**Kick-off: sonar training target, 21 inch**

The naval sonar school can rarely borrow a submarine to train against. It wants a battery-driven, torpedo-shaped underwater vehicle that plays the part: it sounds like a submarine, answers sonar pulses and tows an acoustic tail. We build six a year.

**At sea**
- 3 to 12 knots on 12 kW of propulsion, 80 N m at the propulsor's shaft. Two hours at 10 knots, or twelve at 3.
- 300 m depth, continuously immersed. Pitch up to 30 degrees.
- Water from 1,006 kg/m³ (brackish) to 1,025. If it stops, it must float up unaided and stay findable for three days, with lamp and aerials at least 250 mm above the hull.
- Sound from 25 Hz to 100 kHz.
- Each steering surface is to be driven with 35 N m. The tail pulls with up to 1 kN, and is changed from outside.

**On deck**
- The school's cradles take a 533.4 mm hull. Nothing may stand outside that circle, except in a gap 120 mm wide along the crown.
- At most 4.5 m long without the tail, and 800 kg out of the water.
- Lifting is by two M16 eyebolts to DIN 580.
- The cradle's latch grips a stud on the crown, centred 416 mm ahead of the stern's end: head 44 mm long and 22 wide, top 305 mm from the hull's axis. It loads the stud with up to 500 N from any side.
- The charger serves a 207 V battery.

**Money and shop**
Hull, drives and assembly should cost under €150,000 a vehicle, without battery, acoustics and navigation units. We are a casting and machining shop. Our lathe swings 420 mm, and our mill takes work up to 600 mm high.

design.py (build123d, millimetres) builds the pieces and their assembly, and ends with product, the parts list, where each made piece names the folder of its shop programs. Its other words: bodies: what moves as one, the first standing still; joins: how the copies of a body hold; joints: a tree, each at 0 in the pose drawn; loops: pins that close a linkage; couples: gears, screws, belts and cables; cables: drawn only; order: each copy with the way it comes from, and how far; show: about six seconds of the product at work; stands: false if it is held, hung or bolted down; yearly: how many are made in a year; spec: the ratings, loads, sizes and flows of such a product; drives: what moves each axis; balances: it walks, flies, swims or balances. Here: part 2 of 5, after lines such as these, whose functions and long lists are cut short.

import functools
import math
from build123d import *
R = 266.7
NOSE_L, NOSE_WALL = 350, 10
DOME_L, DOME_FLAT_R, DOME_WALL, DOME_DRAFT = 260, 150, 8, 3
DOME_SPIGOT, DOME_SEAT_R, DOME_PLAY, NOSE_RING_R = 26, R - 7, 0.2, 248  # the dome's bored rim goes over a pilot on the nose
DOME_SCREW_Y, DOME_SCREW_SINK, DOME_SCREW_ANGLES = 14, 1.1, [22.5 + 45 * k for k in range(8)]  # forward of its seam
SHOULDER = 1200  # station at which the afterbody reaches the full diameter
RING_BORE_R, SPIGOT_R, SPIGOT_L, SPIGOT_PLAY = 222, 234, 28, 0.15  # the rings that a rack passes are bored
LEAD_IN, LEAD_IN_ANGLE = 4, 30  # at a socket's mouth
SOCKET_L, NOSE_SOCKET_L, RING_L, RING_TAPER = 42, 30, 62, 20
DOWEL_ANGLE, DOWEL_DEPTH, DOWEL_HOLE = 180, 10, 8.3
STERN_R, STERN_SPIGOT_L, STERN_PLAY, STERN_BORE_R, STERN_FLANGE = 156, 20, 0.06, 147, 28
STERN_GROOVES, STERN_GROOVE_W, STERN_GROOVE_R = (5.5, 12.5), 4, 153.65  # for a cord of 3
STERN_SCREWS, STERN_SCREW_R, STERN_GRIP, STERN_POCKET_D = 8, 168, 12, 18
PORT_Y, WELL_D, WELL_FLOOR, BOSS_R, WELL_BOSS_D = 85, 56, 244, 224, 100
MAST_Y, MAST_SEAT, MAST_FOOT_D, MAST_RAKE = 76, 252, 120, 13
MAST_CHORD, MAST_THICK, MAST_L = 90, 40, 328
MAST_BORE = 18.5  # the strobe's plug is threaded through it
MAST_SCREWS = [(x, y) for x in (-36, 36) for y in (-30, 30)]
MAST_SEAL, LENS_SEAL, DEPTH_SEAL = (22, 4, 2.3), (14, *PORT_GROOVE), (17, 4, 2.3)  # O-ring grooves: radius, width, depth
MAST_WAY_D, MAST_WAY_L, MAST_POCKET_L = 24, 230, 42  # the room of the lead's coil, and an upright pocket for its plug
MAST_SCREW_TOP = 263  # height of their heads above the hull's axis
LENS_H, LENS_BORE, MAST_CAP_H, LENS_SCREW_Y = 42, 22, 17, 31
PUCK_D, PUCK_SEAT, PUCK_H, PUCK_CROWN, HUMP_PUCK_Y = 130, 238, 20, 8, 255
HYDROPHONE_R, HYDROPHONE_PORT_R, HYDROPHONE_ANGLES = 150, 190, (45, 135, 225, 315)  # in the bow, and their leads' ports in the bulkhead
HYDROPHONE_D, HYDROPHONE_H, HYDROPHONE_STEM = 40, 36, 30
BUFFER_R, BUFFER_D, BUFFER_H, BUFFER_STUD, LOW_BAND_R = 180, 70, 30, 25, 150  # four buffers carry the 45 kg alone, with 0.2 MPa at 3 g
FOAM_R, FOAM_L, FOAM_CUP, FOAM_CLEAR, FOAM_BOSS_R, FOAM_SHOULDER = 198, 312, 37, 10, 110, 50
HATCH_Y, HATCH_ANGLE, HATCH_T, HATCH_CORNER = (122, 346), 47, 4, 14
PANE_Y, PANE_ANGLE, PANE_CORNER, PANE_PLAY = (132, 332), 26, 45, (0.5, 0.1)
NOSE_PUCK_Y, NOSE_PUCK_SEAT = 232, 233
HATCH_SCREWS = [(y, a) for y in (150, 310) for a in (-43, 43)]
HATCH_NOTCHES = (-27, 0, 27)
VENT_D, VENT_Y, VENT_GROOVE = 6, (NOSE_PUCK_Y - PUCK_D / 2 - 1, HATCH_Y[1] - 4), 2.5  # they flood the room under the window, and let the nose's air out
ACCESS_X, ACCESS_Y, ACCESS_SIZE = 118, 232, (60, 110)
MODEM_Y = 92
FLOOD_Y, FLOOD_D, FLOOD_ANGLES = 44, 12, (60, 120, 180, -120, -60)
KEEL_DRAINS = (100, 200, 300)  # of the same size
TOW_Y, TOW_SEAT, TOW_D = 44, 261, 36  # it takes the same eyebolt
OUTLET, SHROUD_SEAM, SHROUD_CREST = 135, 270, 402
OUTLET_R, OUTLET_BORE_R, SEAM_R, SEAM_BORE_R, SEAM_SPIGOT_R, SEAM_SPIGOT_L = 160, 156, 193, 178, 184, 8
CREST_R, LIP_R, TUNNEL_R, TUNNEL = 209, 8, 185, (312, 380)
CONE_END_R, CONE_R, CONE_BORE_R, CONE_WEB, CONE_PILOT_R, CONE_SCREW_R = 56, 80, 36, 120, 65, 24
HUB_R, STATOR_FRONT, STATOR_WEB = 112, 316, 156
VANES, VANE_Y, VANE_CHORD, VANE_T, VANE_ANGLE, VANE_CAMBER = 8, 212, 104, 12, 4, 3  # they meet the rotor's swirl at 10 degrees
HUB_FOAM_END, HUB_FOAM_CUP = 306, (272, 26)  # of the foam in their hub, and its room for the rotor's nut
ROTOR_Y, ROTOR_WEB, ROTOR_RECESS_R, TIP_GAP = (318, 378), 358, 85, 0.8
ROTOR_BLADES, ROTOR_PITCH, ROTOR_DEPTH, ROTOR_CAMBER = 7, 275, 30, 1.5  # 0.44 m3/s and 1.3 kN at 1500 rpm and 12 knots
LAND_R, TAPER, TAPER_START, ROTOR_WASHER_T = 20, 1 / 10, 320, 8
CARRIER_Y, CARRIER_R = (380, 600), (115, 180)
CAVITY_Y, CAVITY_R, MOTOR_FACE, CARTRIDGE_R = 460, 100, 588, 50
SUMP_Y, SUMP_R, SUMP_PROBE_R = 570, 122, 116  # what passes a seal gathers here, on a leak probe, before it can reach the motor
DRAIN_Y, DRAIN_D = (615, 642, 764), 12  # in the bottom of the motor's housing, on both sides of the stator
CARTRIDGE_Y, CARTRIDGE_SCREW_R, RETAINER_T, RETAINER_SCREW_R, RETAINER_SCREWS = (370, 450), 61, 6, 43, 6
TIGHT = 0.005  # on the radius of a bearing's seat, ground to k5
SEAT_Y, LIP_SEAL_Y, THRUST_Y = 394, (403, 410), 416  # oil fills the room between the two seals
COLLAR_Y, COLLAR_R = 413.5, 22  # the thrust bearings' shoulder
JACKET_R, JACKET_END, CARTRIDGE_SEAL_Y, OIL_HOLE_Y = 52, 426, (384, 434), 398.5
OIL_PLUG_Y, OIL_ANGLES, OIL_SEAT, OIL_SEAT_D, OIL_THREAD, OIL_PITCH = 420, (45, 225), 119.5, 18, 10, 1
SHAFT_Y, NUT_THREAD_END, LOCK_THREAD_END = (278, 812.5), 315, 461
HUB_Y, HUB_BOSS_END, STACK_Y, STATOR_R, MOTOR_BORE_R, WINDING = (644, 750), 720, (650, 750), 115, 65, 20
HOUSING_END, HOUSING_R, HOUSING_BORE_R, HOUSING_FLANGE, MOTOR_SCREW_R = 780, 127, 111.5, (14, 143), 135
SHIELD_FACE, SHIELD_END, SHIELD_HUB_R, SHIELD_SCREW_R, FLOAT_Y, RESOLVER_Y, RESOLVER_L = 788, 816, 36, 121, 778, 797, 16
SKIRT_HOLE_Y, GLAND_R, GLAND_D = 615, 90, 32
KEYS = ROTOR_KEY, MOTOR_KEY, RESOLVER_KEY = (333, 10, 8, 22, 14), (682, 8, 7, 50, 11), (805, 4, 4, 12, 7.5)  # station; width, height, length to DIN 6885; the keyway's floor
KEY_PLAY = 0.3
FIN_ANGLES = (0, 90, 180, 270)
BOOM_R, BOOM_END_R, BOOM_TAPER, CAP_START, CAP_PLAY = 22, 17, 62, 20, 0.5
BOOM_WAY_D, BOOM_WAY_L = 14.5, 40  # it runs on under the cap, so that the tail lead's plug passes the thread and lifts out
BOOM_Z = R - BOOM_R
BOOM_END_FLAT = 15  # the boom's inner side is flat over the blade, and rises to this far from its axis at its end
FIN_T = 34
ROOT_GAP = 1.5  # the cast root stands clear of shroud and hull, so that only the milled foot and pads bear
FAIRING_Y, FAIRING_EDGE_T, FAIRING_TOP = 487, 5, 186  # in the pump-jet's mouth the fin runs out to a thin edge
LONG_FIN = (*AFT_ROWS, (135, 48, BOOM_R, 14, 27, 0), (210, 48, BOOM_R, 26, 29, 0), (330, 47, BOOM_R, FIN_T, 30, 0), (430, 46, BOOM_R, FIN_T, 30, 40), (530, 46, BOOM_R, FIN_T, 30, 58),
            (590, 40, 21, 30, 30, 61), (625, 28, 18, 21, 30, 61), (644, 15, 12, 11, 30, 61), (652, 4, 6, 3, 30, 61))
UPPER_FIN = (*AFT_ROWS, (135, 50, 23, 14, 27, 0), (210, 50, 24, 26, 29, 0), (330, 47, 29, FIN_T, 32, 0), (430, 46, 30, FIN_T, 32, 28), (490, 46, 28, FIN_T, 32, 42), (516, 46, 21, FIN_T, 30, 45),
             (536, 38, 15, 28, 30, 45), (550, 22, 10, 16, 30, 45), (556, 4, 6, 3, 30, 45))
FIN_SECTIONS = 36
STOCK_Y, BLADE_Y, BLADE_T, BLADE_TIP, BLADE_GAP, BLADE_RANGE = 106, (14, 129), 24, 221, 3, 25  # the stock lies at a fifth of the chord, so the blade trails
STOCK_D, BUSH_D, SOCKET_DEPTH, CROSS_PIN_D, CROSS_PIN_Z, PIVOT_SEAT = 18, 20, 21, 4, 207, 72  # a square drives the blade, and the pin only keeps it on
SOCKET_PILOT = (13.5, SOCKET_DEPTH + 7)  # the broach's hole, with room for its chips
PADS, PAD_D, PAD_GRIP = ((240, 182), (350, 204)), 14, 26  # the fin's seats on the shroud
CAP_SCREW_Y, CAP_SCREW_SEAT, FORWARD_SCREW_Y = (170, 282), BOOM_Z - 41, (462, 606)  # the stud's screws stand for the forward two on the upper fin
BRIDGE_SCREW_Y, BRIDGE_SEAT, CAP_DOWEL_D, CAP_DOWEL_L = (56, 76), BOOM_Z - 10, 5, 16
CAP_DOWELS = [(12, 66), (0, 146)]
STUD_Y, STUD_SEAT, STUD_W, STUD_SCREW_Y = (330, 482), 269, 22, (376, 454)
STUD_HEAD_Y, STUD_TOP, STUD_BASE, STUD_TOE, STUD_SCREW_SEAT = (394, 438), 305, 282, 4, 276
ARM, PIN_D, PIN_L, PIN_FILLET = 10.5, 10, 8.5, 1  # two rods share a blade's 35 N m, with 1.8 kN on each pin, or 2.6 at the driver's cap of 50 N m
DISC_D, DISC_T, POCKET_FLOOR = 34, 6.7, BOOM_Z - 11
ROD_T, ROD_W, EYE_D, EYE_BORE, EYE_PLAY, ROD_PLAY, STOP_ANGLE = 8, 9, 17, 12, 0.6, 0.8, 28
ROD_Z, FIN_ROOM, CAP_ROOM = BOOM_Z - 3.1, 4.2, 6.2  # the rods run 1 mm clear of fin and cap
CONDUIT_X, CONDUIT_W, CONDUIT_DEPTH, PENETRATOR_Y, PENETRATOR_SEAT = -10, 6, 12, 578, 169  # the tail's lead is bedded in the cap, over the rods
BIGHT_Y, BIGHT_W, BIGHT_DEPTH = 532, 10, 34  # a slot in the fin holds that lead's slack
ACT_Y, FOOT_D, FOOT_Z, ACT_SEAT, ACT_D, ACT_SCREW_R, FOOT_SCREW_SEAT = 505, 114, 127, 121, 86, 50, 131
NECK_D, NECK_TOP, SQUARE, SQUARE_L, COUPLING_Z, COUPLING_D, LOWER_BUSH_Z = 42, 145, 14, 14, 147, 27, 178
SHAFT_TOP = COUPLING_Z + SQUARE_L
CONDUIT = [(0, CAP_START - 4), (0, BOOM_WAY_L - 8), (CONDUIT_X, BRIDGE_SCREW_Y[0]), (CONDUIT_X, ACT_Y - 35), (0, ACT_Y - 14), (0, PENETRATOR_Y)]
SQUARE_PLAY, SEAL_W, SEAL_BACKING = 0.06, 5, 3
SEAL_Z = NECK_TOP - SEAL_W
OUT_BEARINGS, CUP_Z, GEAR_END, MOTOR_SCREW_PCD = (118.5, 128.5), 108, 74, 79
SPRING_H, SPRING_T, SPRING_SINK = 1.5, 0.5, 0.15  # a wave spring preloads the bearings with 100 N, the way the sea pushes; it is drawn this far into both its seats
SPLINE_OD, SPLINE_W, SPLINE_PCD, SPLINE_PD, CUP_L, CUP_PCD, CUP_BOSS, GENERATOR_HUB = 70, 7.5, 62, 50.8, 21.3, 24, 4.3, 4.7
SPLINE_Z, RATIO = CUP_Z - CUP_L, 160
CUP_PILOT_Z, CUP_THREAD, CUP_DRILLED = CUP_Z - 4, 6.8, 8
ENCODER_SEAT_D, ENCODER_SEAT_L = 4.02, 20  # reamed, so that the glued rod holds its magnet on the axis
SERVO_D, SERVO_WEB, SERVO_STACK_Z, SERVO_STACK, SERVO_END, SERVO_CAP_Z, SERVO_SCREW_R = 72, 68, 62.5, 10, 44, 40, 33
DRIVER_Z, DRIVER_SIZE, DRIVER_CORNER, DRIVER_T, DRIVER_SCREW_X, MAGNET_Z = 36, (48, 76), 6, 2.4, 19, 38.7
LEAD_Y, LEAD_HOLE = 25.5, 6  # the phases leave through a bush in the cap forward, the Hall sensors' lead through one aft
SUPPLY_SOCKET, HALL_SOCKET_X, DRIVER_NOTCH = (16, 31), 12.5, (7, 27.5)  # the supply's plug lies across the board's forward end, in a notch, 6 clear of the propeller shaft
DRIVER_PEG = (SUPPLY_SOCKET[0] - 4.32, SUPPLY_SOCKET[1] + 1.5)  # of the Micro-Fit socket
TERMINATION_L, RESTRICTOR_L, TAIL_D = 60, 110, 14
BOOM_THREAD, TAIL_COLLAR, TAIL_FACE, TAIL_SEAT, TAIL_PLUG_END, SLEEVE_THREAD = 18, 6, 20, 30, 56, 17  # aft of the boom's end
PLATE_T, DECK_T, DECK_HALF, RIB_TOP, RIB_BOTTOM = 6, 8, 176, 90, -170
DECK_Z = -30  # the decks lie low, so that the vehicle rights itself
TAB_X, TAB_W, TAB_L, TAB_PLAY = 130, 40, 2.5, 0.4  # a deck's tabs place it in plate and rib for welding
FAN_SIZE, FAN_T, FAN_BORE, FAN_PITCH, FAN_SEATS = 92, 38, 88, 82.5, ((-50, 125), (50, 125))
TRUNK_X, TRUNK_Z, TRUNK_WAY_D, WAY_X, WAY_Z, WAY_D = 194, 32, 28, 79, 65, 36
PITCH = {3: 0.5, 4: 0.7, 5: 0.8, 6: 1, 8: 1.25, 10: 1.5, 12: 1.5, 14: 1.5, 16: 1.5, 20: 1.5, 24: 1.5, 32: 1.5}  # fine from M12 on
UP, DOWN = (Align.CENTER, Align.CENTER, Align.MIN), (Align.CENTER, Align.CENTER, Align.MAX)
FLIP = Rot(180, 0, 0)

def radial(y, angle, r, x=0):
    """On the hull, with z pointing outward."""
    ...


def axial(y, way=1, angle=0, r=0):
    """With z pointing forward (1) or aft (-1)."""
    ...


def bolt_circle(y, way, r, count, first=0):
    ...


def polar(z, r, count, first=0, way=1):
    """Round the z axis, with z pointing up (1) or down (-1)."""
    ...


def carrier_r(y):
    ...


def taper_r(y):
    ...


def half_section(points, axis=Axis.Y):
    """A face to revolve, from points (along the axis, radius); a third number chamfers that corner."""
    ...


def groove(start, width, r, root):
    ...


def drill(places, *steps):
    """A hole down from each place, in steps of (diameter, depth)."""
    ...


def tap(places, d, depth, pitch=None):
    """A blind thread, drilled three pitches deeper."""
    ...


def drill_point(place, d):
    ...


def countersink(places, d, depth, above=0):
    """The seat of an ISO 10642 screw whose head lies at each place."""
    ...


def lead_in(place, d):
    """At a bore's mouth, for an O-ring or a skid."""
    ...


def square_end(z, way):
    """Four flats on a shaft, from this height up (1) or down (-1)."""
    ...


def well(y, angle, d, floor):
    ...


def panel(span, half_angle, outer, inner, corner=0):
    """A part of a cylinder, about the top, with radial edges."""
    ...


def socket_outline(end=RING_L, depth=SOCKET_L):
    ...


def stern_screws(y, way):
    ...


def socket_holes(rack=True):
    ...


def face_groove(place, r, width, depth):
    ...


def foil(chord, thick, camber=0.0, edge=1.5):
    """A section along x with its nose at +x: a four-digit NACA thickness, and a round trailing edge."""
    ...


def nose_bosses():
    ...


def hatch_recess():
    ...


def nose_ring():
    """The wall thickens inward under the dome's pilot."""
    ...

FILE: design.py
def make_nose_hull():
    with BuildPart() as hull:
        pilot, end = DOME_SEAT_R - DOME_PLAY, NOSE_L + DOME_SPIGOT
        revolve(half_section([*socket_outline(depth=NOSE_SOCKET_L), (RING_L + RING_TAPER, R - NOSE_WALL), *nose_ring(), (end, NOSE_RING_R), (end, pilot, 1.5), (NOSE_L, pilot), (NOSE_L, R)]), Axis.Y)
        nose_bosses()
        hatch_recess()
        socket_holes(rack=False)
        well(NOSE_PUCK_Y, 0, PUCK_D + 1, NOSE_PUCK_SEAT)
        well(NOSE_PUCK_Y, 0, 24, 205)
        well(MODEM_Y, 0, WELL_D, WELL_FLOOR)
        well(MODEM_Y, 0, 16, BOSS_R - 4)
        well(TOW_Y, 0, TOW_D, TOW_SEAT)
        well(TOW_Y, 0, 16, RING_BORE_R - 2)
        for y, angle in (*[(FLOOD_Y, a) for a in FLOOD_ANGLES], *[(y, 180) for y in KEEL_DRAINS]):
            well(y, angle, FLOOD_D, RING_BORE_R - 2)
        drill([radial(y, a, R) for y, a in HATCH_SCREWS], (5, 24))
        drill([radial(NOSE_L + DOME_SCREW_Y, a, R) for a in DOME_SCREW_ANGLES], (6, 24))
        drill([radial(y, 0, R) for y in VENT_Y], (VENT_D, R - 205))
        with BuildSketch(Plane(radial(0, 0, R - HATCH_T - VENT_GROOVE))):
            SlotCenterPoint((0, (NOSE_PUCK_Y + VENT_Y[1]) / 2), (0, VENT_Y[1]), VENT_D + 2)
        extrude(amount=HATCH_T, mode=Mode.SUBTRACT)
        with BuildSketch(Plane.XY.offset(R)):
            with Locations((-ACCESS_X, ACCESS_Y), (ACCESS_X, ACCESS_Y)):
                RectangleRounded(*ACCESS_SIZE, 12)
        extrude(amount=-80, mode=Mode.SUBTRACT)
    return hull.part


def make_hatch():
    with BuildPart() as hatch:
        add(panel(HATCH_Y, HATCH_ANGLE, R, R - HATCH_T, HATCH_CORNER))
        add(panel(PANE_Y, PANE_ANGLE, R + 1, R - HATCH_T - 1, PANE_CORNER), mode=Mode.SUBTRACT)
        for angle in HATCH_NOTCHES:
            add(panel((HATCH_Y[1] - 6, HATCH_Y[1] + 1), 2.5, R + 1, R - HATCH_T - 1).rotate(Axis.Y, angle), mode=Mode.SUBTRACT)
        countersink([radial(y, a, R) for y, a in HATCH_SCREWS], 5, HATCH_T + 1)
    return hatch.part


def make_nose_window():
    with BuildPart() as window:
        add(panel((PANE_Y[0] + PANE_PLAY[0], PANE_Y[1] - PANE_PLAY[0]), PANE_ANGLE - PANE_PLAY[1], R, R - HATCH_T, PANE_CORNER))
    return window.part


def dome_form():
    """A flat, and an ellipse that runs out into the draft of the rim."""
    across, draft = R - DOME_FLAT_R, math.radians(DOME_DRAFT)
    short = math.asin(DOME_L * math.tan(draft) / across)
    with BuildPart(mode=Mode.PRIVATE) as form:
        with BuildSketch(Plane.XZ):
            with BuildLine():
                curve = EllipticalCenterArc((DOME_FLAT_R, DOME_L), across * math.cos(short), DOME_L, start_angle=-90, arc_size=90 - math.degrees(short))
                Polyline(curve @ 1, (R, DOME_L), (0, DOME_L), (0, 0), curve @ 0)
            make_face()
        revolve(axis=Axis.Z)
    return form.part


def dome_shell():
    with BuildPart(mode=Mode.PRIVATE) as shell:
        add(dome_form())
        offset(amount=-DOME_WALL, openings=shell.faces().sort_by(Axis.Z)[-1])
    return shell.part


def dome_screws():
    return [plate_place(DOME_L).inverse() * radial(DOME_SCREW_Y, a, R - DOME_SCREW_SINK) for a in DOME_SCREW_ANGLES]


def make_dome():
    with BuildPart() as dome:
        add(dome_shell())
        drill([Pos(0, 0, DOME_L)], (2 * DOME_SEAT_R, DOME_SPIGOT + 1))
        countersink(dome_screws(), 6, DOME_WALL + 1, 2)
    return dome.part


def hydrophone_seats():
    return polar(FOAM_SHOULDER, HYDROPHONE_R, len(HYDROPHONE_ANGLES), HYDROPHONE_ANGLES[0], -1)


def make_buoyancy_block():
    """The bow hydrophones stand on its shoulder, with only water and the dome ahead; it screens them from the low band transmitter."""
    floor, cup = FOAM_L - FOAM_CUP, LOW_BAND_R + FOAM_CLEAR
    with BuildPart() as block:
        revolve(half_section([(0, 0), (0, FOAM_BOSS_R), (FOAM_SHOULDER, FOAM_BOSS_R), (FOAM_SHOULDER, FOAM_R, 14), (FOAM_L, FOAM_R), (FOAM_L, cup, 3), (floor, cup), (floor, 0)], Axis.Z), Axis.Z)
        drill(hydrophone_seats(), (16.5, HYDROPHONE_STEM + 2))
    return block.part


# Mast

MAST_TOP = Rot(MAST_RAKE, 0, 0) * Pos(0, 0, MAST_L)


def mast_blank(stock=0):
    with BuildPart(mode=Mode.PRIVATE) as mast:
        with BuildSketch(Plane(MAST_TOP * Pos(0, 0, stock))):
            Ellipse(MAST_THICK / 2, MAST_CHORD / 2)
        extrude(amount=-MAST_L - 20)
        split(bisect_by=Plane.XY.offset(2))
        with BuildPart():
            with Locations((0, 0, -stock)):
                Cylinder(MAST_FOOT_D / 2 - 0.2 + stock, 30, align=UP)
            with Locations(Pos(0, 0, -MAST_SEAT) * axial(0)):
                Cylinder(R, 2 * MAST_FOOT_D, mode=Mode.INTERSECT)
    return mast.part


def make_mast():
    with BuildPart() as mast:
        add(mast_blank())
        drill([MAST_TOP], (MAST_BORE, MAST_L + 10))
        drill([MAST_TOP * Pos(0, 0, MAST_WAY_L - MAST_L)], (MAST_WAY_D, MAST_WAY_L + 10))
        drill_point(MAST_TOP * Pos(0, 0, MAST_WAY_L - MAST_L) * FLIP, MAST_WAY_D)
        drill([FLIP], (MAST_WAY_D + 2, MAST_POCKET_L))
        face_groove(MAST_TOP, *LENS_SEAL)
        tap([MAST_TOP * Pos(0, y) for y in (-LENS_SCREW_Y, LENS_SCREW_Y)], 4, 12)
        countersink([Pos(x, y, MAST_SCREW_TOP - MAST_SEAT) for x, y in MAST_SCREWS], 6, 12, above=3)
    return mast.part


def make_lens():
    with BuildPart() as lens:
        with BuildSketch():
            Ellipse(MAST_THICK / 2, MAST_CHORD / 2)
        extrude(amount=LENS_H)
        drill([Pos(0, 0, LENS_H)], (LENS_BORE, LENS_H))
        drill([Pos(0, y, LENS_H) for y in (-LENS_SCREW_Y, LENS_SCREW_Y)], (4.5, LENS_H))
    return lens.part


def make_mast_cap():
    with BuildPart() as cap:
        with BuildSketch():
            Ellipse(MAST_THICK / 2, MAST_CHORD / 2)
        extrude(amount=MAST_CAP_H)
        drill([FLIP], (LENS_BORE, 9))
        face_groove(FLIP, *LENS_SEAL)
        drill([Pos(0, y, MAST_CAP_H) for y in (-LENS_SCREW_Y, LENS_SCREW_Y)], (8, 8), (4.5, MAST_CAP_H))
    return cap.part


# Pump-jet

def shroud_pad(index, depth):
    places = [radial(PADS[index][0], a, PADS[index][1]) for a in FIN_ANGLES]
    drill([p * Pos(0, 0, 10) for p in places], (PAD_D + 2, 10))
    tap(places, 6, depth)


def make_inlet_ring():
    with BuildPart() as ring:
        step = SHROUD_SEAM + SEAM_SPIGOT_L
        with BuildSketch():
            with BuildLine():
                TangentArc((CREST_R, SHROUD_CREST), (SEAM_R, SHROUD_SEAM), tangent=(0, -1))
                TangentArc((CREST_R, SHROUD_CREST), (CREST_R - 2 * LIP_R, SHROUD_CREST), tangent=(0, 1))
                Polyline((CREST_R - 2 * LIP_R, SHROUD_CREST), (TUNNEL_R, TUNNEL[1]), (TUNNEL_R, TUNNEL[0]), (SEAM_BORE_R, step), (SEAM_SPIGOT_R, step), (SEAM_SPIGOT_R, SHROUD_SEAM), (SEAM_R, SHROUD_SEAM))
            make_face()
        revolve(axis=Axis.Y)
        shroud_pad(1, 11)
    return ring.part


def vanes():
    section = Pos(0, VANE_Y, 70) * Rot(0, 0, 90 + VANE_ANGLE) * foil(VANE_CHORD, VANE_T, -VANE_CAMBER, 2)
    duct = half_section([(OUTLET, CONE_R - 2), (STATOR_FRONT, HUB_R - 2), (SHROUD_SEAM + SEAM_SPIGOT_L, SEAM_BORE_R + 2), (OUTLET, OUTLET_BORE_R + 2)])
    vane = Solid.extrude(section, (0, 0, 130)) & Solid.revolve(duct, 360, Axis.Y)
    return [vane.rotate(Axis.Y, (k + 0.5) * 360 / VANES) for k in range(VANES)]


def make_stator():
    front = SHROUD_SEAM + SEAM_SPIGOT_L
    with BuildPart() as stator:
        add(vanes())
        spigot = SEAM_SPIGOT_R - 0.05
        revolve(half_section([(OUTLET, OUTLET_BORE_R), (OUTLET, OUTLET_R), (SHROUD_SEAM, SEAM_R), (SHROUD_SEAM, spigot), (front, spigot, 1), (front, SEAM_BORE_R)]), Axis.Y)
        revolve(half_section([(OUTLET + 3, 0), (OUTLET + 3, CONE_PILOT_R), (OUTLET, CONE_PILOT_R, 0.5), (OUTLET, CONE_R), (STATOR_FRONT, HUB_R), (STATOR_FRONT, HUB_R - 12), (STATOR_WEB, CONE_R - 8), (STATOR_WEB, 0)]), Axis.Y)
        drill(bolt_circle(OUTLET, -1, CONE_SCREW_R, 4, 45), (6, STATOR_WEB - OUTLET))
        drill([axial(OUTLET, -1)], (12, STATOR_WEB - OUTLET))
        places = [radial(PADS[0][0], a, PADS[0][1] + 10) for a in FIN_ANGLES]
        drill(places, (PAD_D + 2, 10), (6, 24))
    return stator.part


def make_hub_float():
    """Bears a part of the stern's weight; the sea passes through its bore."""
    r = CONE_R - 8 - 0.1
    front = r + (HUB_R - 12 - CONE_R + 8) * (HUB_FOAM_END - STATOR_WEB) / (STATOR_FRONT - STATOR_WEB)
    with BuildPart() as foam:
        revolve(half_section([(STATOR_WEB, 10), (STATOR_WEB, r, 3), (HUB_FOAM_END, front), (HUB_FOAM_END, 10)]), Axis.Y)
        drill([axial(HUB_FOAM_END)], (2 * HUB_FOAM_CUP[1], HUB_FOAM_END - HUB_FOAM_CUP[0]))
    return foam.part


def make_tail_cone():
    with BuildPart() as cone:
        pilot = CONE_PILOT_R - 0.05
        revolve(half_section([(0, CONE_BORE_R, 1), (0, CONE_END_R, 2), (OUTLET, CONE_R), (OUTLET, pilot), (OUTLET + 2.5, pilot, 0.5), (OUTLET + 2.5, 6), (CONE_WEB, 6), (CONE_WEB, CONE_BORE_R)]), Axis.Y)
        drill(bolt_circle(OUTLET + 3, 1, CONE_SCREW_R, 4, 45), (6.6, 20))
        drill([radial(STOCK_Y, a, PIVOT_SEAT + 8) for a in FIN_ANGLES], (16, 8), (10, 8 + 16))
    return cone.part


def rotor_blades():
    sections = []
    for r, thick in ((98, 12), (145, 9), (192, 7)):
        pitch = math.atan(ROTOR_PITCH / (2 * math.pi * r))
        sections.append(Pos(0, sum(ROTOR_Y) / 2, r) * Rot(0, 0, math.degrees(pitch)) * foil(ROTOR_DEPTH / math.sin(pitch), thick, ROTOR_CAMBER, 1.6))
    blade = Solid.make_loft([s.outer_wire() for s in sections])
    return [blade.rotate(Axis.Y, k * 360 / ROTOR_BLADES) for k in range(ROTOR_BLADES)]


def keyway(key, span):
    """Through a hub, on top, to DIN 6885."""
    _, width, height, _, floor = key
    with Locations((0, sum(span) / 2, 0)):
        Box(width, span[1] - span[0], floor + height + KEY_PLAY, align=UP, mode=Mode.SUBTRACT)


def make_rotor():
    with BuildPart() as rotor:
        add(rotor_blades())
        with Locations(axial(sum(ROTOR_Y) / 2)):
            Cylinder(TUNNEL_R - TIP_GAP, 100, mode=Mode.INTERSECT)
        revolve(half_section([(ROTOR_Y[0], taper_r(ROTOR_Y[0]), 0.5), (ROTOR_Y[0], HUB_R), (ROTOR_Y[1], HUB_R), (ROTOR_Y[1], ROTOR_RECESS_R), (ROTOR_WEB, ROTOR_RECESS_R), (ROTOR_WEB, LAND_R, 0.5)]), Axis.Y)
        keyway(ROTOR_KEY, (ROTOR_Y[0], ROTOR_WEB))
    return rotor.part


def make_carrier():
    """The stern's heavy ring: it carries the shaft's cartridge, the motor and the four fin actuators."""
    (aft, front), pilot = CARRIER_Y, HOUSING_FLANGE[1] + 0.08
    with BuildPart() as carrier:
        spigot, end = STERN_R - STERN_PLAY, front + STERN_SPIGOT_L
        grooves = [p for at in STERN_GROOVES for p in groove(front + at, STERN_GROOVE_W, spigot, STERN_GROOVE_R)]
        revolve(half_section([(aft, JACKET_R, 1), (aft, CARRIER_R[0]), (front, CARRIER_R[1]), (front, spigot), *grooves, (end, spigot, 1), (end, STERN_BORE_R, 1), (MOTOR_FACE + 6, STERN_BORE_R),
                              (MOTOR_FACE + 6, pilot, 0.5), (MOTOR_FACE, pilot), (MOTOR_FACE, SUMP_R, 1), (SUMP_Y, SUMP_R), (SUMP_Y, CAVITY_R, 1), (CAVITY_Y, CAVITY_R), (CAVITY_Y, CARTRIDGE_R),
                              (JACKET_END + LEAD_IN, CARTRIDGE_R), (JACKET_END, JACKET_R)]), Axis.Y)
        drill([radial(OIL_PLUG_Y, angle, OIL_SEAT + 12) for angle in OIL_ANGLES], (OIL_SEAT_D, 12))
        drill([radial(OIL_PLUG_Y, angle, OIL_SEAT) for angle in OIL_ANGLES], (10, OIL_THREAD), (10 - OIL_PITCH, OIL_SEAT - CARTRIDGE_R))
        drill(stern_screws(front - STERN_GRIP, 1), (STERN_POCKET_D, 80))
        drill(stern_screws(front, 1), (9, STERN_GRIP))
        drill([axial(front, 1, DOWEL_ANGLE, STERN_SCREW_R)], (7.98, DOWEL_DEPTH))
        tap(bolt_circle(aft, -1, CARTRIDGE_SCREW_R, 6), 6, 12)
        tap(bolt_circle(MOTOR_FACE, 1, MOTOR_SCREW_R, 8, 22.5), 8, 13)
        for angle in FIN_ANGLES:
            seat = radial(ACT_Y, angle, 0)
            drill([seat * Pos(0, 0, CARRIER_R[1])], (FOOT_D, CARRIER_R[1] - ACT_SEAT), (ACT_D, CARRIER_R[1] - 80))
            lead_in(seat * Pos(0, 0, ACT_SEAT), ACT_D)
            tap([seat * p for p in polar(ACT_SEAT, ACT_SCREW_R, 4, 45)], 5, 12)
            tap([seat * p for p in polar(ACT_SEAT, ACT_SCREW_R, 2)], 4, 12)
        drill([radial(PENETRATOR_Y, 90, PENETRATOR_SEAT + 12)], (22, 12), (12, 12 + 14), (10.5, 12 + PENETRATOR_SEAT - CAVITY_R + 2))
    return carrier.part


def make_cartridge():
    """Both seals go in from the sea's side, after the shaft, and its pressure holds each against a shoulder."""
    (aft, front), back, wall = CARTRIDGE_Y, LIP_SEAL_Y[1], COLLAR_Y - 0.5
    wide, r = JACKET_R - 0.05, CARTRIDGE_R - 0.03
    with BuildPart() as cartridge:
        revolve(half_section([(aft, 29, 1), (aft, 70, 1), (CARRIER_Y[0], 70), (CARRIER_Y[0], wide), *groove(CARTRIDGE_SEAL_Y[0], 4, wide, JACKET_R - 2.4), (SEAT_Y, wide, 0.5), (SEAT_Y, r),
                              *groove(CARTRIDGE_SEAL_Y[1], 4, r, CARTRIDGE_R - 2.4), (front, r, 1), (front, 36, 0.5), (THRUST_Y, 36), (THRUST_Y, 31, 0.3), (THRUST_Y - 1, 31), (THRUST_Y - 1, COLLAR_R + 1),
                              (wall, COLLAR_R + 1), (wall, LAND_R + 0.3), (back, LAND_R + 0.3), (back, 26), (SEAT_Y, 26, 0.6), (SEAT_Y, 29)]), Axis.Y)
        drill([radial(OIL_HOLE_Y, OIL_ANGLES[1] + 72 * k, CARTRIDGE_R) for k in range(5)], (4, CARTRIDGE_R - 24))
        drill(bolt_circle(aft, -1, CARTRIDGE_SCREW_R, 6), (6.6, CARRIER_Y[0] - aft))
        tap(bolt_circle(front, 1, RETAINER_SCREW_R, RETAINER_SCREWS), 5, 12)
    return cartridge.part


def make_retainer():
    with BuildPart() as retainer:
        revolve(half_section([(0, 31, 0.5), (0, 49.5, 0.5), (RETAINER_T, 49.5, 0.5), (RETAINER_T, 31, 0.5)], Axis.Z), Axis.Z)
        drill(polar(RETAINER_T, RETAINER_SCREW_R, RETAINER_SCREWS, 90), (5.5, RETAINER_T))
    return retainer.part


def make_propeller_shaft():
    aft, front = SHAFT_Y
    with BuildPart() as shaft:
        revolve(half_section([(aft, 0), (aft, 12, 1.5), *groove(NUT_THREAD_END, TAPER_START - NUT_THREAD_END, 12, 10.2)[:3], (TAPER_START, taper_r(TAPER_START), 0.5), (ROTOR_WEB, LAND_R),
                              (COLLAR_Y, LAND_R), (COLLAR_Y, COLLAR_R, 0.3), (THRUST_Y, COLLAR_R, 0.3), (THRUST_Y, 17.5 + TIGHT), *groove(CARTRIDGE_Y[1] - 3, 3.15, 17.5 + TIGHT, 16.3)[:3], (CARTRIDGE_Y[1] + 0.15, 17.5), (LOCK_THREAD_END, 17.5, 1), (LOCK_THREAD_END, 16), (HUB_Y[0], 16), (HUB_Y[0], 14.985),
                              *groove(HUB_BOSS_END, 1.6, 14.985, 14.3), (HUB_BOSS_END + 6, 14.985, 0.5), (HUB_BOSS_END + 6, 14), (FLOAT_Y, 14), (FLOAT_Y, 12.5 + TIGHT), (RESOLVER_Y, 12.5 + TIGHT, 0.5), (RESOLVER_Y, 9.98), (front, 9.98, 0.5), (front, 0)]), Axis.Y)
        for y, width, height, length, floor in KEYS:
            with BuildSketch(Plane(radial(y, 0, floor))):
                SlotOverall(length, width, rotation=90)
            extrude(amount=height, mode=Mode.SUBTRACT)
        tap([axial(front)], 8, 16)
    return shaft.part


def make_motor_hub():
    with BuildPart() as hub:
        seat = MOTOR_BORE_R - 0.03
        revolve(half_section([(HUB_Y[0], 15, 0.4), (HUB_Y[0], 70, 0.5), (STACK_Y[0], 70), (STACK_Y[0], seat), (HUB_Y[1], seat, 1), (HUB_Y[1], 52, 1), (HUB_BOSS_END, 52), (HUB_BOSS_END, 15)]), Axis.Y)
        keyway(MOTOR_KEY, (HUB_Y[0], HUB_BOSS_END))
    return hub.part


def make_motor_housing():
    with BuildPart() as housing:
        flange, bore = MOTOR_FACE + HOUSING_FLANGE[0], STATOR_R + 0.03
        revolve(half_section([(MOTOR_FACE, HOUSING_BORE_R, 1), (MOTOR_FACE, HOUSING_FLANGE[1], 1), (flange, HOUSING_FLANGE[1], 1), (flange, HOUSING_R), (HOUSING_END, HOUSING_R, 0.5), (HOUSING_END, bore, 0.5),
                              (STACK_Y[0], bore), (STACK_Y[0], HOUSING_BORE_R)]), Axis.Y)
        drill(bolt_circle(MOTOR_FACE, -1, MOTOR_SCREW_R, 8, 22.5), (9, HOUSING_FLANGE[0]))
        tap(bolt_circle(HOUSING_END, 1, SHIELD_SCREW_R, 6), 6, 14)
        drill([radial(SKIRT_HOLE_Y, a + 45, HOUSING_R + 1) for a in FIN_ANGLES], (22, 20))
        drill([radial(y, 180, HOUSING_R + 1) for y in DRAIN_Y], (DRAIN_D, 20))
    return housing.part


def make_end_shield():
    with BuildPart() as shield:
        spigot, aft = STATOR_R - 0.01, HOUSING_END - 5
        revolve(half_section([(aft, 26, 0.5), (aft, spigot, 1), (HOUSING_END, spigot), (HOUSING_END, HOUSING_R + 2, 0.5), (SHIELD_FACE, HOUSING_R + 2, 1), (SHIELD_FACE, SHIELD_HUB_R, 3),
                              (SHIELD_END, SHIELD_HUB_R, 1), (SHIELD_END, 26.02, 0.5), (RESOLVER_Y, 26.02), (RESOLVER_Y, 23), (RESOLVER_Y - 2, 23), (RESOLVER_Y - 2, 26)]), Axis.Y)
        drill(bolt_circle(SHIELD_FACE, 1, SHIELD_SCREW_R, 6), (6.6, SHIELD_FACE - aft))
        drill([axial(SHIELD_FACE, 1, 180, GLAND_R)], (GLAND_D, SHIELD_FACE - aft))
    return shield.part


# Fins, control blades and their linkage

def fin_section(y, width, height, thick, meet, sweep):
    """The boom's oval, and on each side a curve that leaves it along its tangent and runs out into the fin's flank."""
    stretch = 1 / math.cos(math.radians(sweep))
    u, v = thick / width, meet / height
    leave = math.degrees(math.atan2(v, u) - math.acos(1 / math.hypot(u, v)))
    oval = Edge.make_ellipse(width / 2, height * stretch, start_angle=-leave, end_angle=180 + leave)
    corner, flank, root = (Vector(thick / 2, -depth * stretch) for depth in (meet, 2 * meet + (oval @ 0).Y / stretch, BOOM_Z - FOOT_Z - 1))
    across = lambda point: Vector(-point.X, point.Y)
    outline = Wire([Edge.make_line(root, flank), Edge.make_bezier(flank, corner, oval @ 0), oval, Edge.make_bezier(oval @ 1, across(corner), across(flank)),
                    Edge.make_line(across(flank), across(root)), Edge.make_line(across(root), root)])
    return Pos(0, y, BOOM_Z) * Rot(90 + sweep, 0, 0) * outline

def faired(rows, count):
    """Rows at even steps, closer where the boom narrows, on curves that pass through the given ones without overshooting."""
    steps = [math.hypot(b[0] - a[0], 3 * (b[1] - a[1])) for a, b in zip(rows, rows[1:])]
    rates = [[(v - u) / step for u, v in zip(a, b)] for a, b, step in zip(rows, rows[1:], steps)]
    slopes = [rates[0], *([2 * p * q / (p + q) if p * q > 0 else 0 for p, q in zip(a, b)] for a, b in zip(rates, rates[1:])), rates[-1]]
    for i in range(count):
        along, k = i * sum(steps) / (count - 1), 0
        while k < len(steps) - 1 and along > steps[k]:
            along, k = along - steps[k], k + 1
        t, step = along / steps[k], steps[k]
        yield [(1 + 2 * t) * (1 - t) ** 2 * a + t * (1 - t) ** 2 * step * p + t * t * (3 - 2 * t) * b + t * t * (t - 1) * step * q for a, b, p, q in zip(rows[k], rows[k + 1], slopes[k], slopes[k + 1])]


@functools.cache
def fin_skin(fin):
    return Solid.make_loft([fin_section(*row) for row in faired(fin, FIN_SECTIONS)])


def above(y, z):
    """The room of a boom's cap."""
    return Solid.make_box(80, 700, 50, Plane((-40, y, z)))


def blade_room():
    """Behind the fin and inside the boom, with the casting's draft to each side."""
    flat = BOOM_Z - BOOM_R
    with BuildSketch(Plane.YZ, mode=Mode.PRIVATE) as room:
        with BuildLine():
            TangentArc((BOOM_TAPER, flat), (-5, BOOM_Z - BOOM_END_FLAT + 1), tangent=(-1, 0))
            Polyline((-5, BOOM_Z - BOOM_END_FLAT + 1), (-5, 0), (OUTLET, 0), (OUTLET, flat), (BOOM_TAPER, flat))
        make_face()
    return [Solid.extrude(room.sketch.face(), (side * 30, 0.8, 0.8)) for side in (-1, 1)]


def fin_root():
    """All that lies under the fin: shroud and afterbody, with the casting's draft to each side."""
    lip = SHROUD_CREST + LIP_R + 2
    with BuildSketch(Plane.YZ, mode=Mode.PRIVATE) as under:
        with BuildLine():
            Polyline((SHOULDER, R), (SHOULDER, 0), (OUTLET - 5, 0), (OUTLET - 5, OUTLET_R), (OUTLET, OUTLET_R), (SHROUD_SEAM, SEAM_R))
            TangentArc((SHROUD_CREST, CREST_R), (SHROUD_SEAM, SEAM_R), tangent=(-1, 0))
            Polyline((SHROUD_CREST, CREST_R), (lip, CREST_R), (lip, carrier_r(lip)), (CARRIER_Y[1], CARRIER_R[1]))
            TangentArc((SHOULDER, R), (CARRIER_Y[1], CARRIER_R[1]), tangent=(-1, 0))
        make_face()
    return [Solid.extrude(Pos(0, 0, ROOT_GAP) * under.sketch.face(), (side * 30, 0.5, 0.8)) for side in (-1, 1)]


def fin_fairing(side):
    """What tapers one side of the fin ahead of the rotor, and runs out under the shroud's lip."""
    aft, half = SHROUD_CREST + LIP_R + 1, FIN_T / 2 + 0.2
    with BuildSketch(Plane.XY.offset(FAIRING_TOP), mode=Mode.PRIVATE) as plan:
        with BuildLine():
            TangentArc((side * half, FAIRING_Y), (side * FAIRING_EDGE_T / 2, aft), tangent=(0, -1))
            Polyline((side * FAIRING_EDGE_T / 2, aft), (side * FIN_T, aft), (side * FIN_T, FAIRING_Y), (side * half, FAIRING_Y))
        make_face()
    return [Solid.extrude(plan.sketch.face(), way) for way in ((0, 0, FOOT_Z - FAIRING_TOP), (side * half, 0, CREST_R - FAIRING_TOP))]


def fin_blank(fin, stock=0):
    """The fin as cast, with stock on the faces that are milled."""
    foot = Solid.make_cylinder(FOOT_D / 2 - 0.8, 70, Plane((0, ACT_Y, FOOT_Z - stock)))
    with BuildPart(mode=Mode.PRIVATE) as body:
        add(fin_skin(fin))
        add([above(CAP_START + stock, BOOM_Z + stock), *blade_room()], mode=Mode.SUBTRACT)
        add([*fin_fairing(-1), *fin_fairing(1)], mode=Mode.SUBTRACT)
        add([half - foot for half in fin_root()], mode=Mode.SUBTRACT)
        add(foot & Solid.revolve(half_section([(CARRIER_Y[0], 0), *zip(CARRIER_Y, CARRIER_R), (CARRIER_Y[1], 0)]), 360, Axis.Y))
        with Locations(*[(0, y, z - stock) for y, z in PADS]):
            Cylinder(PAD_D / 2, 12, align=UP)
    return body.part


def cap_screws(fin):
    return CAP_SCREW_Y if fin is UPPER_FIN else (*CAP_SCREW_Y, *FORWARD_SCREW_Y)


def fin_casting(fin):
    with BuildPart() as casting:
        add(fin_blank(fin))
        drill([Pos(0, y, BOOM_Z) for y in (STOCK_Y, ACT_Y)], (DISC_D + 1, BOOM_Z - POCKET_FLOOR))
        for room in rod_rooms():
            extrude(room, FIN_ROOM, dir=(0, 0, -1), mode=Mode.SUBTRACT)
        drill([Pos(0, STOCK_Y, BOOM_Z)], (BUSH_D, BOOM_R + 2))
        drill([Pos(0, ACT_Y, FOOT_Z) * FLIP], (NECK_D, NECK_TOP + 0.3 - FOOT_Z), (COUPLING_D + 1, LOWER_BUSH_Z - FOOT_Z), (BUSH_D, BOOM_Z - FOOT_Z))
        for y, z in PADS:
            drill([Pos(0, y, BOOM_Z)], (11, BOOM_Z - z - PAD_GRIP), (6.6, BOOM_Z - z))
        drill([Pos(0, ACT_Y) * p for p in polar(FOOT_SCREW_SEAT + 40, ACT_SCREW_R, 4, 45)], (10, 40), (5.5, 50))
        drill([Pos(0, y, FOOT_Z) * FLIP for y in cap_screws(fin)], (10, CAP_SCREW_SEAT - FOOT_Z), (5.5, BOOM_Z - FOOT_Z))
        drill([Pos(0, y, FOOT_Z) * FLIP for y in BRIDGE_SCREW_Y], (11, BRIDGE_SEAT - FOOT_Z), (6.6, BOOM_Z - FOOT_Z))
        drill([Pos(*p, BOOM_Z) for p in CAP_DOWELS], (CAP_DOWEL_D - 0.02, CAP_DOWEL_L / 2))
        drill([Pos(0, 0, BOOM_Z) * axial(0, -1)], (16, BOOM_THREAD), (BOOM_WAY_D, BOOM_WAY_L))
        drill_point(Pos(0, 0, BOOM_Z) * axial(BOOM_WAY_L, -1), BOOM_WAY_D)
        drill([Pos(FIN_T, OUTLET + 10, BLADE_TIP - 4) * Rot(0, 90, 0)], (10, 2 * FIN_T))  # drains the boom
        if fin is LONG_FIN:  # the room of the penetrator, its plug and the lead's bight
            drill([Pos(0, PENETRATOR_Y, BOOM_Z)], (22, BOOM_Z - FOOT_Z))
            with BuildSketch(Plane.XY.offset(BOOM_Z)):
                SlotCenterPoint((0, (BIGHT_Y + PENETRATOR_Y) / 2), (0, PENETRATOR_Y), BIGHT_W)
            extrude(amount=-BIGHT_DEPTH, mode=Mode.SUBTRACT)
        else:
            tap([Pos(0, y, BOOM_Z) for y in STUD_SCREW_Y], 4, 11)
    return casting.part


def make_fin():
    return fin_casting(LONG_FIN)


def make_upper_fin():
    return fin_casting(UPPER_FIN)


def rod_rooms():
    """The rooms of the rods' eyes, whose ends stop the blade; and the rods' channels."""
    stop = Vector(ARM, 0).rotate(Axis.Z, STOP_ANGLE)
    with BuildSketch(Plane.XY.offset(BOOM_Z), mode=Mode.PRIVATE) as rooms:
        with Locations((0, STOCK_Y), (0, ACT_Y)):
            RectangleRounded(EYE_D + 2 * (ARM + EYE_PLAY), EYE_D + 2 * stop.Y, EYE_D / 2 - 1)
    with BuildSketch(Plane.XY.offset(BOOM_Z), mode=Mode.PRIVATE) as channels:
        with Locations(*[(side * (ARM + stop.X) / 2, (STOCK_Y + ACT_Y) / 2) for side in (-1, 1)]):
            RectangleRounded(ROD_W + ARM - stop.X + 2 * ROD_PLAY, ACT_Y - STOCK_Y, 3.5)
    return rooms.sketch, channels.sketch


def conduit():
    with BuildSketch(Plane.XY.offset(BOOM_Z), mode=Mode.PRIVATE) as way:
        for a, b in zip(CONDUIT, CONDUIT[1:]):
            SlotCenterPoint((Vector(a) + Vector(b)) / 2, b, CONDUIT_W)
    return way.sketch


def cap_blank(fin, stock=0):
    return fin_skin(fin) & above(CAP_START + CAP_PLAY - stock, BOOM_Z)


def boom_cap(fin):
    with BuildPart() as cap:
        add(cap_blank(fin))
        for room in rod_rooms():
            extrude(room, CAP_ROOM, dir=(0, 0, 1), mode=Mode.SUBTRACT)
        if fin is LONG_FIN:
            extrude(conduit(), CONDUIT_DEPTH, dir=(0, 0, 1), mode=Mode.SUBTRACT)
        tap([Pos(0, y, BOOM_Z) * FLIP for y in cap_screws(fin)], 5, 10.5)
        tap([Pos(0, y, BOOM_Z) * FLIP for y in BRIDGE_SCREW_Y], 6, 12)
        drill([Pos(*p, BOOM_Z) * FLIP for p in CAP_DOWELS], (CAP_DOWEL_D + 0.02, CAP_DOWEL_L / 2 + 1))
        drill([Pos(0, y, BOOM_Z) * FLIP for y, _ in PADS], (11, 2 * BOOM_R))  # the shroud's screws go in here, and the air gets out
        if fin is UPPER_FIN:
            drill([Pos(0, y, BOOM_Z) * FLIP for y in STUD_SCREW_Y], (4.5, 2 * BOOM_R))
            add(above(STUD_Y[0] - 0.2, STUD_SEAT), mode=Mode.SUBTRACT)
    return cap.part


def make_boom_cap():
    return boom_cap(LONG_FIN)


def make_upper_cap():
    return boom_cap(UPPER_FIN)


def make_guide_stud():
    (aft, front), (back, fore) = STUD_Y, STUD_HEAD_Y
    with BuildPart() as stud:
        with BuildSketch(Plane.YZ) as side:
            Polygon((aft, STUD_SEAT), (front, STUD_SEAT), (front, STUD_SEAT + STUD_TOE), (front - 18, STUD_BASE), (fore - 4, STUD_BASE), (fore - 4, STUD_BASE + 9), (fore, STUD_BASE + 13), (fore, STUD_TOP), (back, STUD_TOP),
                    (back, STUD_BASE + 13), (back + 4, STUD_BASE + 9), (back + 4, STUD_BASE), (aft + 28, STUD_BASE), (aft, STUD_SEAT + STUD_TOE), align=None)
            fillet([v for v in side.vertices() if v.Y >= STUD_BASE], 4)
        extrude(amount=STUD_W / 2, both=True)
        drill([Pos(0, y, STUD_BASE) for y in STUD_SCREW_Y], (8, STUD_BASE - STUD_SCREW_SEAT), (4.5, STUD_BASE - STUD_SEAT))
    return stud.part


def make_blade():
    with BuildPart() as blade:
        extrude(Pos(0, sum(BLADE_Y) / 2, BLADE_TIP) * Rot(0, 0, 90) * foil(BLADE_Y[1] - BLADE_Y[0], BLADE_T, edge=1.2), BLADE_TIP - CONE_END_R, dir=(0, 0, -1))
        with BuildSketch(Plane.YZ):  # the root follows the tail cone
            Polygon((0, 0), (OUTLET, 0), (OUTLET, CONE_R + BLADE_GAP), (0, CONE_END_R + BLADE_GAP), align=None)
        extrude(amount=BLADE_T, both=True, mode=Mode.SUBTRACT)
        drill([Pos(0, STOCK_Y, BLADE_TIP)], SOCKET_PILOT)
        with Locations((0, STOCK_Y, BLADE_TIP)):
            Box(SQUARE, SQUARE, SOCKET_DEPTH, align=DOWN, mode=Mode.SUBTRACT)
        drill([Pos(0, STOCK_Y, PIVOT_SEAT) * FLIP], (7.98, 20))
        drill([Pos(BLADE_T, STOCK_Y, CROSS_PIN_Z) * Rot(0, 90, 0)], (CROSS_PIN_D, 2 * BLADE_T))
    return blade.part


def crank_disc(end):
    """A shaft that hangs from a disc with two crank pins."""
    under, r, pin = POCKET_FLOOR + 1, STOCK_D / 2 - 0.02, PIN_D / 2 - 0.01
    revolve(half_section([(end, 0), (end, r, 0.8), (under, r), (under, DISC_D / 2, 0.3), (under + DISC_T, DISC_D / 2, 0.3), (under + DISC_T, 0)], Axis.Z), Axis.Z)
    with Locations(*polar(under + DISC_T, ARM, 2)):
        Cylinder(pin, PIN_L, align=UP)
    fillet([e for e in edges().filter_by(GeomType.CIRCLE) if abs(e.radius - pin) < 0.001 and e.arc_center.Z < under + DISC_T + 1], PIN_FILLET)


def make_stock():
    with BuildPart() as stock:
        crank_disc(BLADE_TIP - SOCKET_DEPTH + 0.5)
        square_end(BLADE_TIP + 0.5, -1)
        drill([Pos(STOCK_D, 0, CROSS_PIN_Z) * Rot(0, 90, 0)], (CROSS_PIN_D, 2 * STOCK_D))
    return stock.part


def make_crank():
    with BuildPart() as crank:
        crank_disc(SHAFT_TOP + 0.5)
        square_end(SHAFT_TOP + 0.5 + SQUARE_L, -1)
    return crank.part


def make_coupling():
    """Floats on the squares of output shaft and crank, so that the fin lifts off its actuator."""
    with BuildPart() as coupling:
        revolve(half_section([(0, 0), (0, COUPLING_D / 2, 0.8), (2 * SQUARE_L, COUPLING_D / 2, 0.8), (2 * SQUARE_L, 0)], Axis.Z), Axis.Z)
        Box(SQUARE, SQUARE, 2 * SQUARE_L, align=UP, mode=Mode.SUBTRACT)
    return coupling.part


def make_push_rod():
    with BuildPart() as rod:
        ends = [(0, 0), (0, ACT_Y - STOCK_Y)]
        with BuildSketch():
            Rectangle(ROD_W, ACT_Y - STOCK_Y, align=(Align.CENTER, Align.MIN))
            with Locations(*ends):
                Circle(EYE_D / 2)
        extrude(amount=ROD_T)
        drill([Pos(*p, ROD_T) for p in ends], (EYE_BORE, ROD_T))
    return rod.part


# Fin actuator

def make_gear_housing():
    r, (inner, outer), land = ACT_D / 2 - 0.03, OUT_BEARINGS, OUT_BEARINGS[0] + 7 + SPRING_H
    with BuildPart() as housing:
        revolve(half_section([(GEAR_END, SPLINE_OD / 2, 0.5), (GEAR_END, r, 1), *groove(ACT_SEAT - 10, 4, r, 40.6), (ACT_SEAT, r), (ACT_SEAT, FOOT_D / 2 - 0.3, 0.5), (FOOT_Z, FOOT_D / 2 - 0.3, 0.5), (FOOT_Z, NECK_D / 2 - 0.03),
                              (NECK_TOP, NECK_D / 2 - 0.03, 0.8), (NECK_TOP, 17.5, 0.5), (SEAL_Z - SEAL_BACKING, 17.5), (SEAL_Z - SEAL_BACKING, 16, 0.3), (outer, 16), (outer, 14), (land, 14), (land, 16), (inner, 16, 0.3),
                              (inner, 27), (SPLINE_Z, 27, 0.5), (SPLINE_Z, SPLINE_OD / 2)], Axis.Z), Axis.Z)
        tap(polar(SPLINE_Z, SPLINE_PCD / 2, 12, way=-1), 3, 10)
        tap(polar(GEAR_END, MOTOR_SCREW_PCD / 2, 4, way=-1), 3, 8)
        drill(polar(FOOT_Z, ACT_SCREW_R, 4, 45), (5.5, FOOT_Z - ACT_SEAT))
        countersink(polar(FOOT_Z, ACT_SCREW_R, 2), 4, FOOT_Z - ACT_SEAT)
    return housing.part


def make_backing_ring():
    """Carries the output seal's whole back against the sea."""
    with BuildPart() as ring:
        revolve(half_section([(0, 10.15, 0.2), (0, 17.47, 0.3), (SEAL_BACKING, 17.47, 0.3), (SEAL_BACKING, 10.15, 0.2)], Axis.Z), Axis.Z)
    return ring.part


def make_output_shaft():
    (inner, outer), seat = OUT_BEARINGS, 10 + TIGHT
    with BuildPart() as shaft:
        revolve(half_section([(CUP_PILOT_Z, 0), (CUP_PILOT_Z, 7.99, 0.5), (CUP_Z, 7.99), (CUP_Z, 16, 0.3), (inner - 1, 16, 0.3), (inner - 1, 11.5), (inner, 11.5), (inner, seat), *groove(outer + 6.9, 1.3, seat, 9.5),
                              (COUPLING_Z - 1.5, seat), (COUPLING_Z, STOCK_D / 2), (SHAFT_TOP, STOCK_D / 2, 0.8), (SHAFT_TOP, 0)], Axis.Z), Axis.Z)
        drill(polar(CUP_Z, CUP_PCD / 2, 8, way=-1), (4, CUP_THREAD), (4 - PITCH[4], CUP_DRILLED))
        drill([Pos(0, 0, CUP_PILOT_Z) * FLIP], (ENCODER_SEAT_D, ENCODER_SEAT_L))
        square_end(COUPLING_Z, 1)
    return shaft.part


def make_encoder_rod():
    with BuildPart() as rod:
        end = CUP_PILOT_Z + ENCODER_SEAT_L
        revolve(half_section([(MAGNET_Z + 2, 0), (MAGNET_Z + 2, 2), (end, 2, 0.5), (end, 0)], Axis.Z), Axis.Z)
    return rod.part


def make_servo_housing():
    with BuildPart() as housing:
        pilot, flange = SPLINE_OD / 2 - 0.02, GEAR_END - 5
        revolve(half_section([(SERVO_END, 30.03, 0.4), (SERVO_END, SERVO_D / 2), (flange, SERVO_D / 2), (flange, ACT_D / 2 - 0.2, 0.5), (GEAR_END, ACT_D / 2 - 0.2), (GEAR_END, pilot), (GEAR_END + 1.2, pilot, 0.4), (GEAR_END + 1.2, 12),
                              (GEAR_END, 12), (GEAR_END, 7.5), (SERVO_WEB + 5, 7.5), (SERVO_WEB + 5, 9.515), (SERVO_WEB, 9.515, 0.3), (SERVO_WEB, 29.2), (SERVO_STACK_Z, 29.2), (SERVO_STACK_Z, 30.03)], Axis.Z), Axis.Z)
        drill(polar(GEAR_END, MOTOR_SCREW_PCD / 2, 4), (3.4, 5))
        tap(polar(SERVO_END, SERVO_SCREW_R, 4, 45, way=-1), 3, 7)
    return housing.part


def make_servo_cap():
    with BuildPart() as cap:
        top = SERVO_END + 5
        revolve(half_section([(DRIVER_Z, DRIVER_SCREW_X - 3), (DRIVER_Z, DRIVER_SCREW_X + 3), (SERVO_CAP_Z, DRIVER_SCREW_X + 3), (SERVO_CAP_Z, SERVO_D / 2, 0.3), (SERVO_END, SERVO_D / 2), (SERVO_END, 30), (SERVO_END + 1, 30, 0.3), (SERVO_END + 1, 13), (top, 13), (top, 9.5, 0.3),
                              (SERVO_END, 9.5), (SERVO_END, 7.5), (SERVO_CAP_Z, 7.5), (SERVO_CAP_Z, DRIVER_SCREW_X - 3)], Axis.Z), Axis.Z)
        with Locations(*[(0, y * (3 + 15), SERVO_CAP_Z) for y in (-1, 1)]):  # two lands are left for the board
            Box(SERVO_D, 30, 10, align=DOWN, mode=Mode.SUBTRACT)
        drill(polar(SERVO_CAP_Z, SERVO_SCREW_R, 4, 45, way=-1), (3.4, 5))
        drill(polar(DRIVER_Z, DRIVER_SCREW_X, 2, way=-1), (3, 10))
        drill(polar(SERVO_END + 1, LEAD_Y, 2, 90), (LEAD_HOLE, 5))
    return cap.part


def make_servo_shaft():
    hub, rotor, seat = SPLINE_Z - SPLINE_W - GENERATOR_HUB, SERVO_STACK_Z + 2, 5 + TIGHT
    with BuildPart() as shaft:
        revolve(half_section([(SERVO_END, 2.5), (SERVO_END, seat, 0.3), (SERVO_END + 5, seat), (SERVO_END + 5, 6), (rotor - SERVO_STACK - 4, 6), (rotor - SERVO_STACK - 4, 16.48, 0.4), (rotor, 16.48), (rotor, 18), (rotor + 1.5, 18), (rotor + 1.5, 6),
                              (SERVO_WEB, 6), (SERVO_WEB, seat), (hub, seat), (hub, 4.49), (SPLINE_Z, 4.49, 0.3), (SPLINE_Z, 2.5)], Axis.Z), Axis.Z)
        with Locations(*polar(hub, 4 + 2, 4)[:2]):  # flats for the wave generator's set screws
            Box(4, 10, 20, align=UP, mode=Mode.SUBTRACT)
    return shaft.part


def make_fin_driver():
    with BuildPart() as board:
        with BuildSketch() as outline:
            Rectangle(*DRIVER_SIZE)
            chamfer(outline.vertices(), DRIVER_CORNER)
            with Locations(DRIVER_NOTCH):
                RectangleRounded(*DRIVER_SIZE, 1, align=(Align.MAX, Align.MIN), mode=Mode.SUBTRACT)
        extrude(amount=DRIVER_T)
        drill([Pos(x, 0, DRIVER_T) for x in (-DRIVER_SCREW_X, DRIVER_SCREW_X)], (3.2, DRIVER_T))
        drill([Pos(*DRIVER_PEG, DRIVER_T)], (3, DRIVER_T))
    return board.part


# Towed tail

def make_termination():
    """A sleeve that turns freely on the tail, and screws its plug onto the socket in the starboard boom."""
    front, nose, bore = -TAIL_COLLAR - 0.5, -TERMINATION_L - 20, TAIL_D / 2 + 0.25
    with BuildPart() as body:
        revolve(half_section([(front, bore), (front, BOOM_END_R, 0.5), (-TERMINATION_L, BOOM_END_R, 1), (-TERMINATION_L, 11), (nose, 11, 1), (nose, bore)], Axis.Z), Axis.Z)
        drill([Pos(0, 0, front)], (24, SLEEVE_THREAD), (24 - PITCH[24], front + TAIL_PLUG_END))
        with Locations(*polar(-TAIL_SEAT, 15 + 5, 2)):  # flats for a 30 mm spanner
            Box(10, 30, 16, align=DOWN, mode=Mode.SUBTRACT)
    return body.part


def make_bend_restrictor():
    with BuildPart() as boot:
        revolve(half_section([(0, 11.05), (0, BOOM_END_R), (-RESTRICTOR_L, 10), (-RESTRICTOR_L, TAIL_D / 2 + 0.25), (-20.5, TAIL_D / 2 + 0.25), (-20.5, 11.05)], Axis.Z), Axis.Z)
    return boot.part


# Racks

def cable_ways(places, d=WAY_D):
    with Locations(*places):
        Circle(d / 2, mode=Mode.SUBTRACT)


def tab_slots():
    with Locations((-TAB_X, DECK_Z), (TAB_X, DECK_Z)):
        Rectangle(TAB_W + TAB_PLAY, DECK_T + TAB_PLAY, mode=Mode.SUBTRACT)


def deck_outline(length, y=0):
    with Locations((0, y)):
        Rectangle(2 * DECK_HALF, length)
    with Locations((-TAB_X, y), (TAB_X, y)):
        Rectangle(TAB_W, length + 2 * TAB_L)


def plate_place(y):
    """A rack's plates lie with their y up and their z aft."""
    return Pos(0, y, 0) * Rot(90, 0, 0)


def fan_screws(z):
    return [Pos(i * FAN_PITCH / 2, j * FAN_PITCH / 2, z) for i in (-1, 1) for j in (-1, 1)]
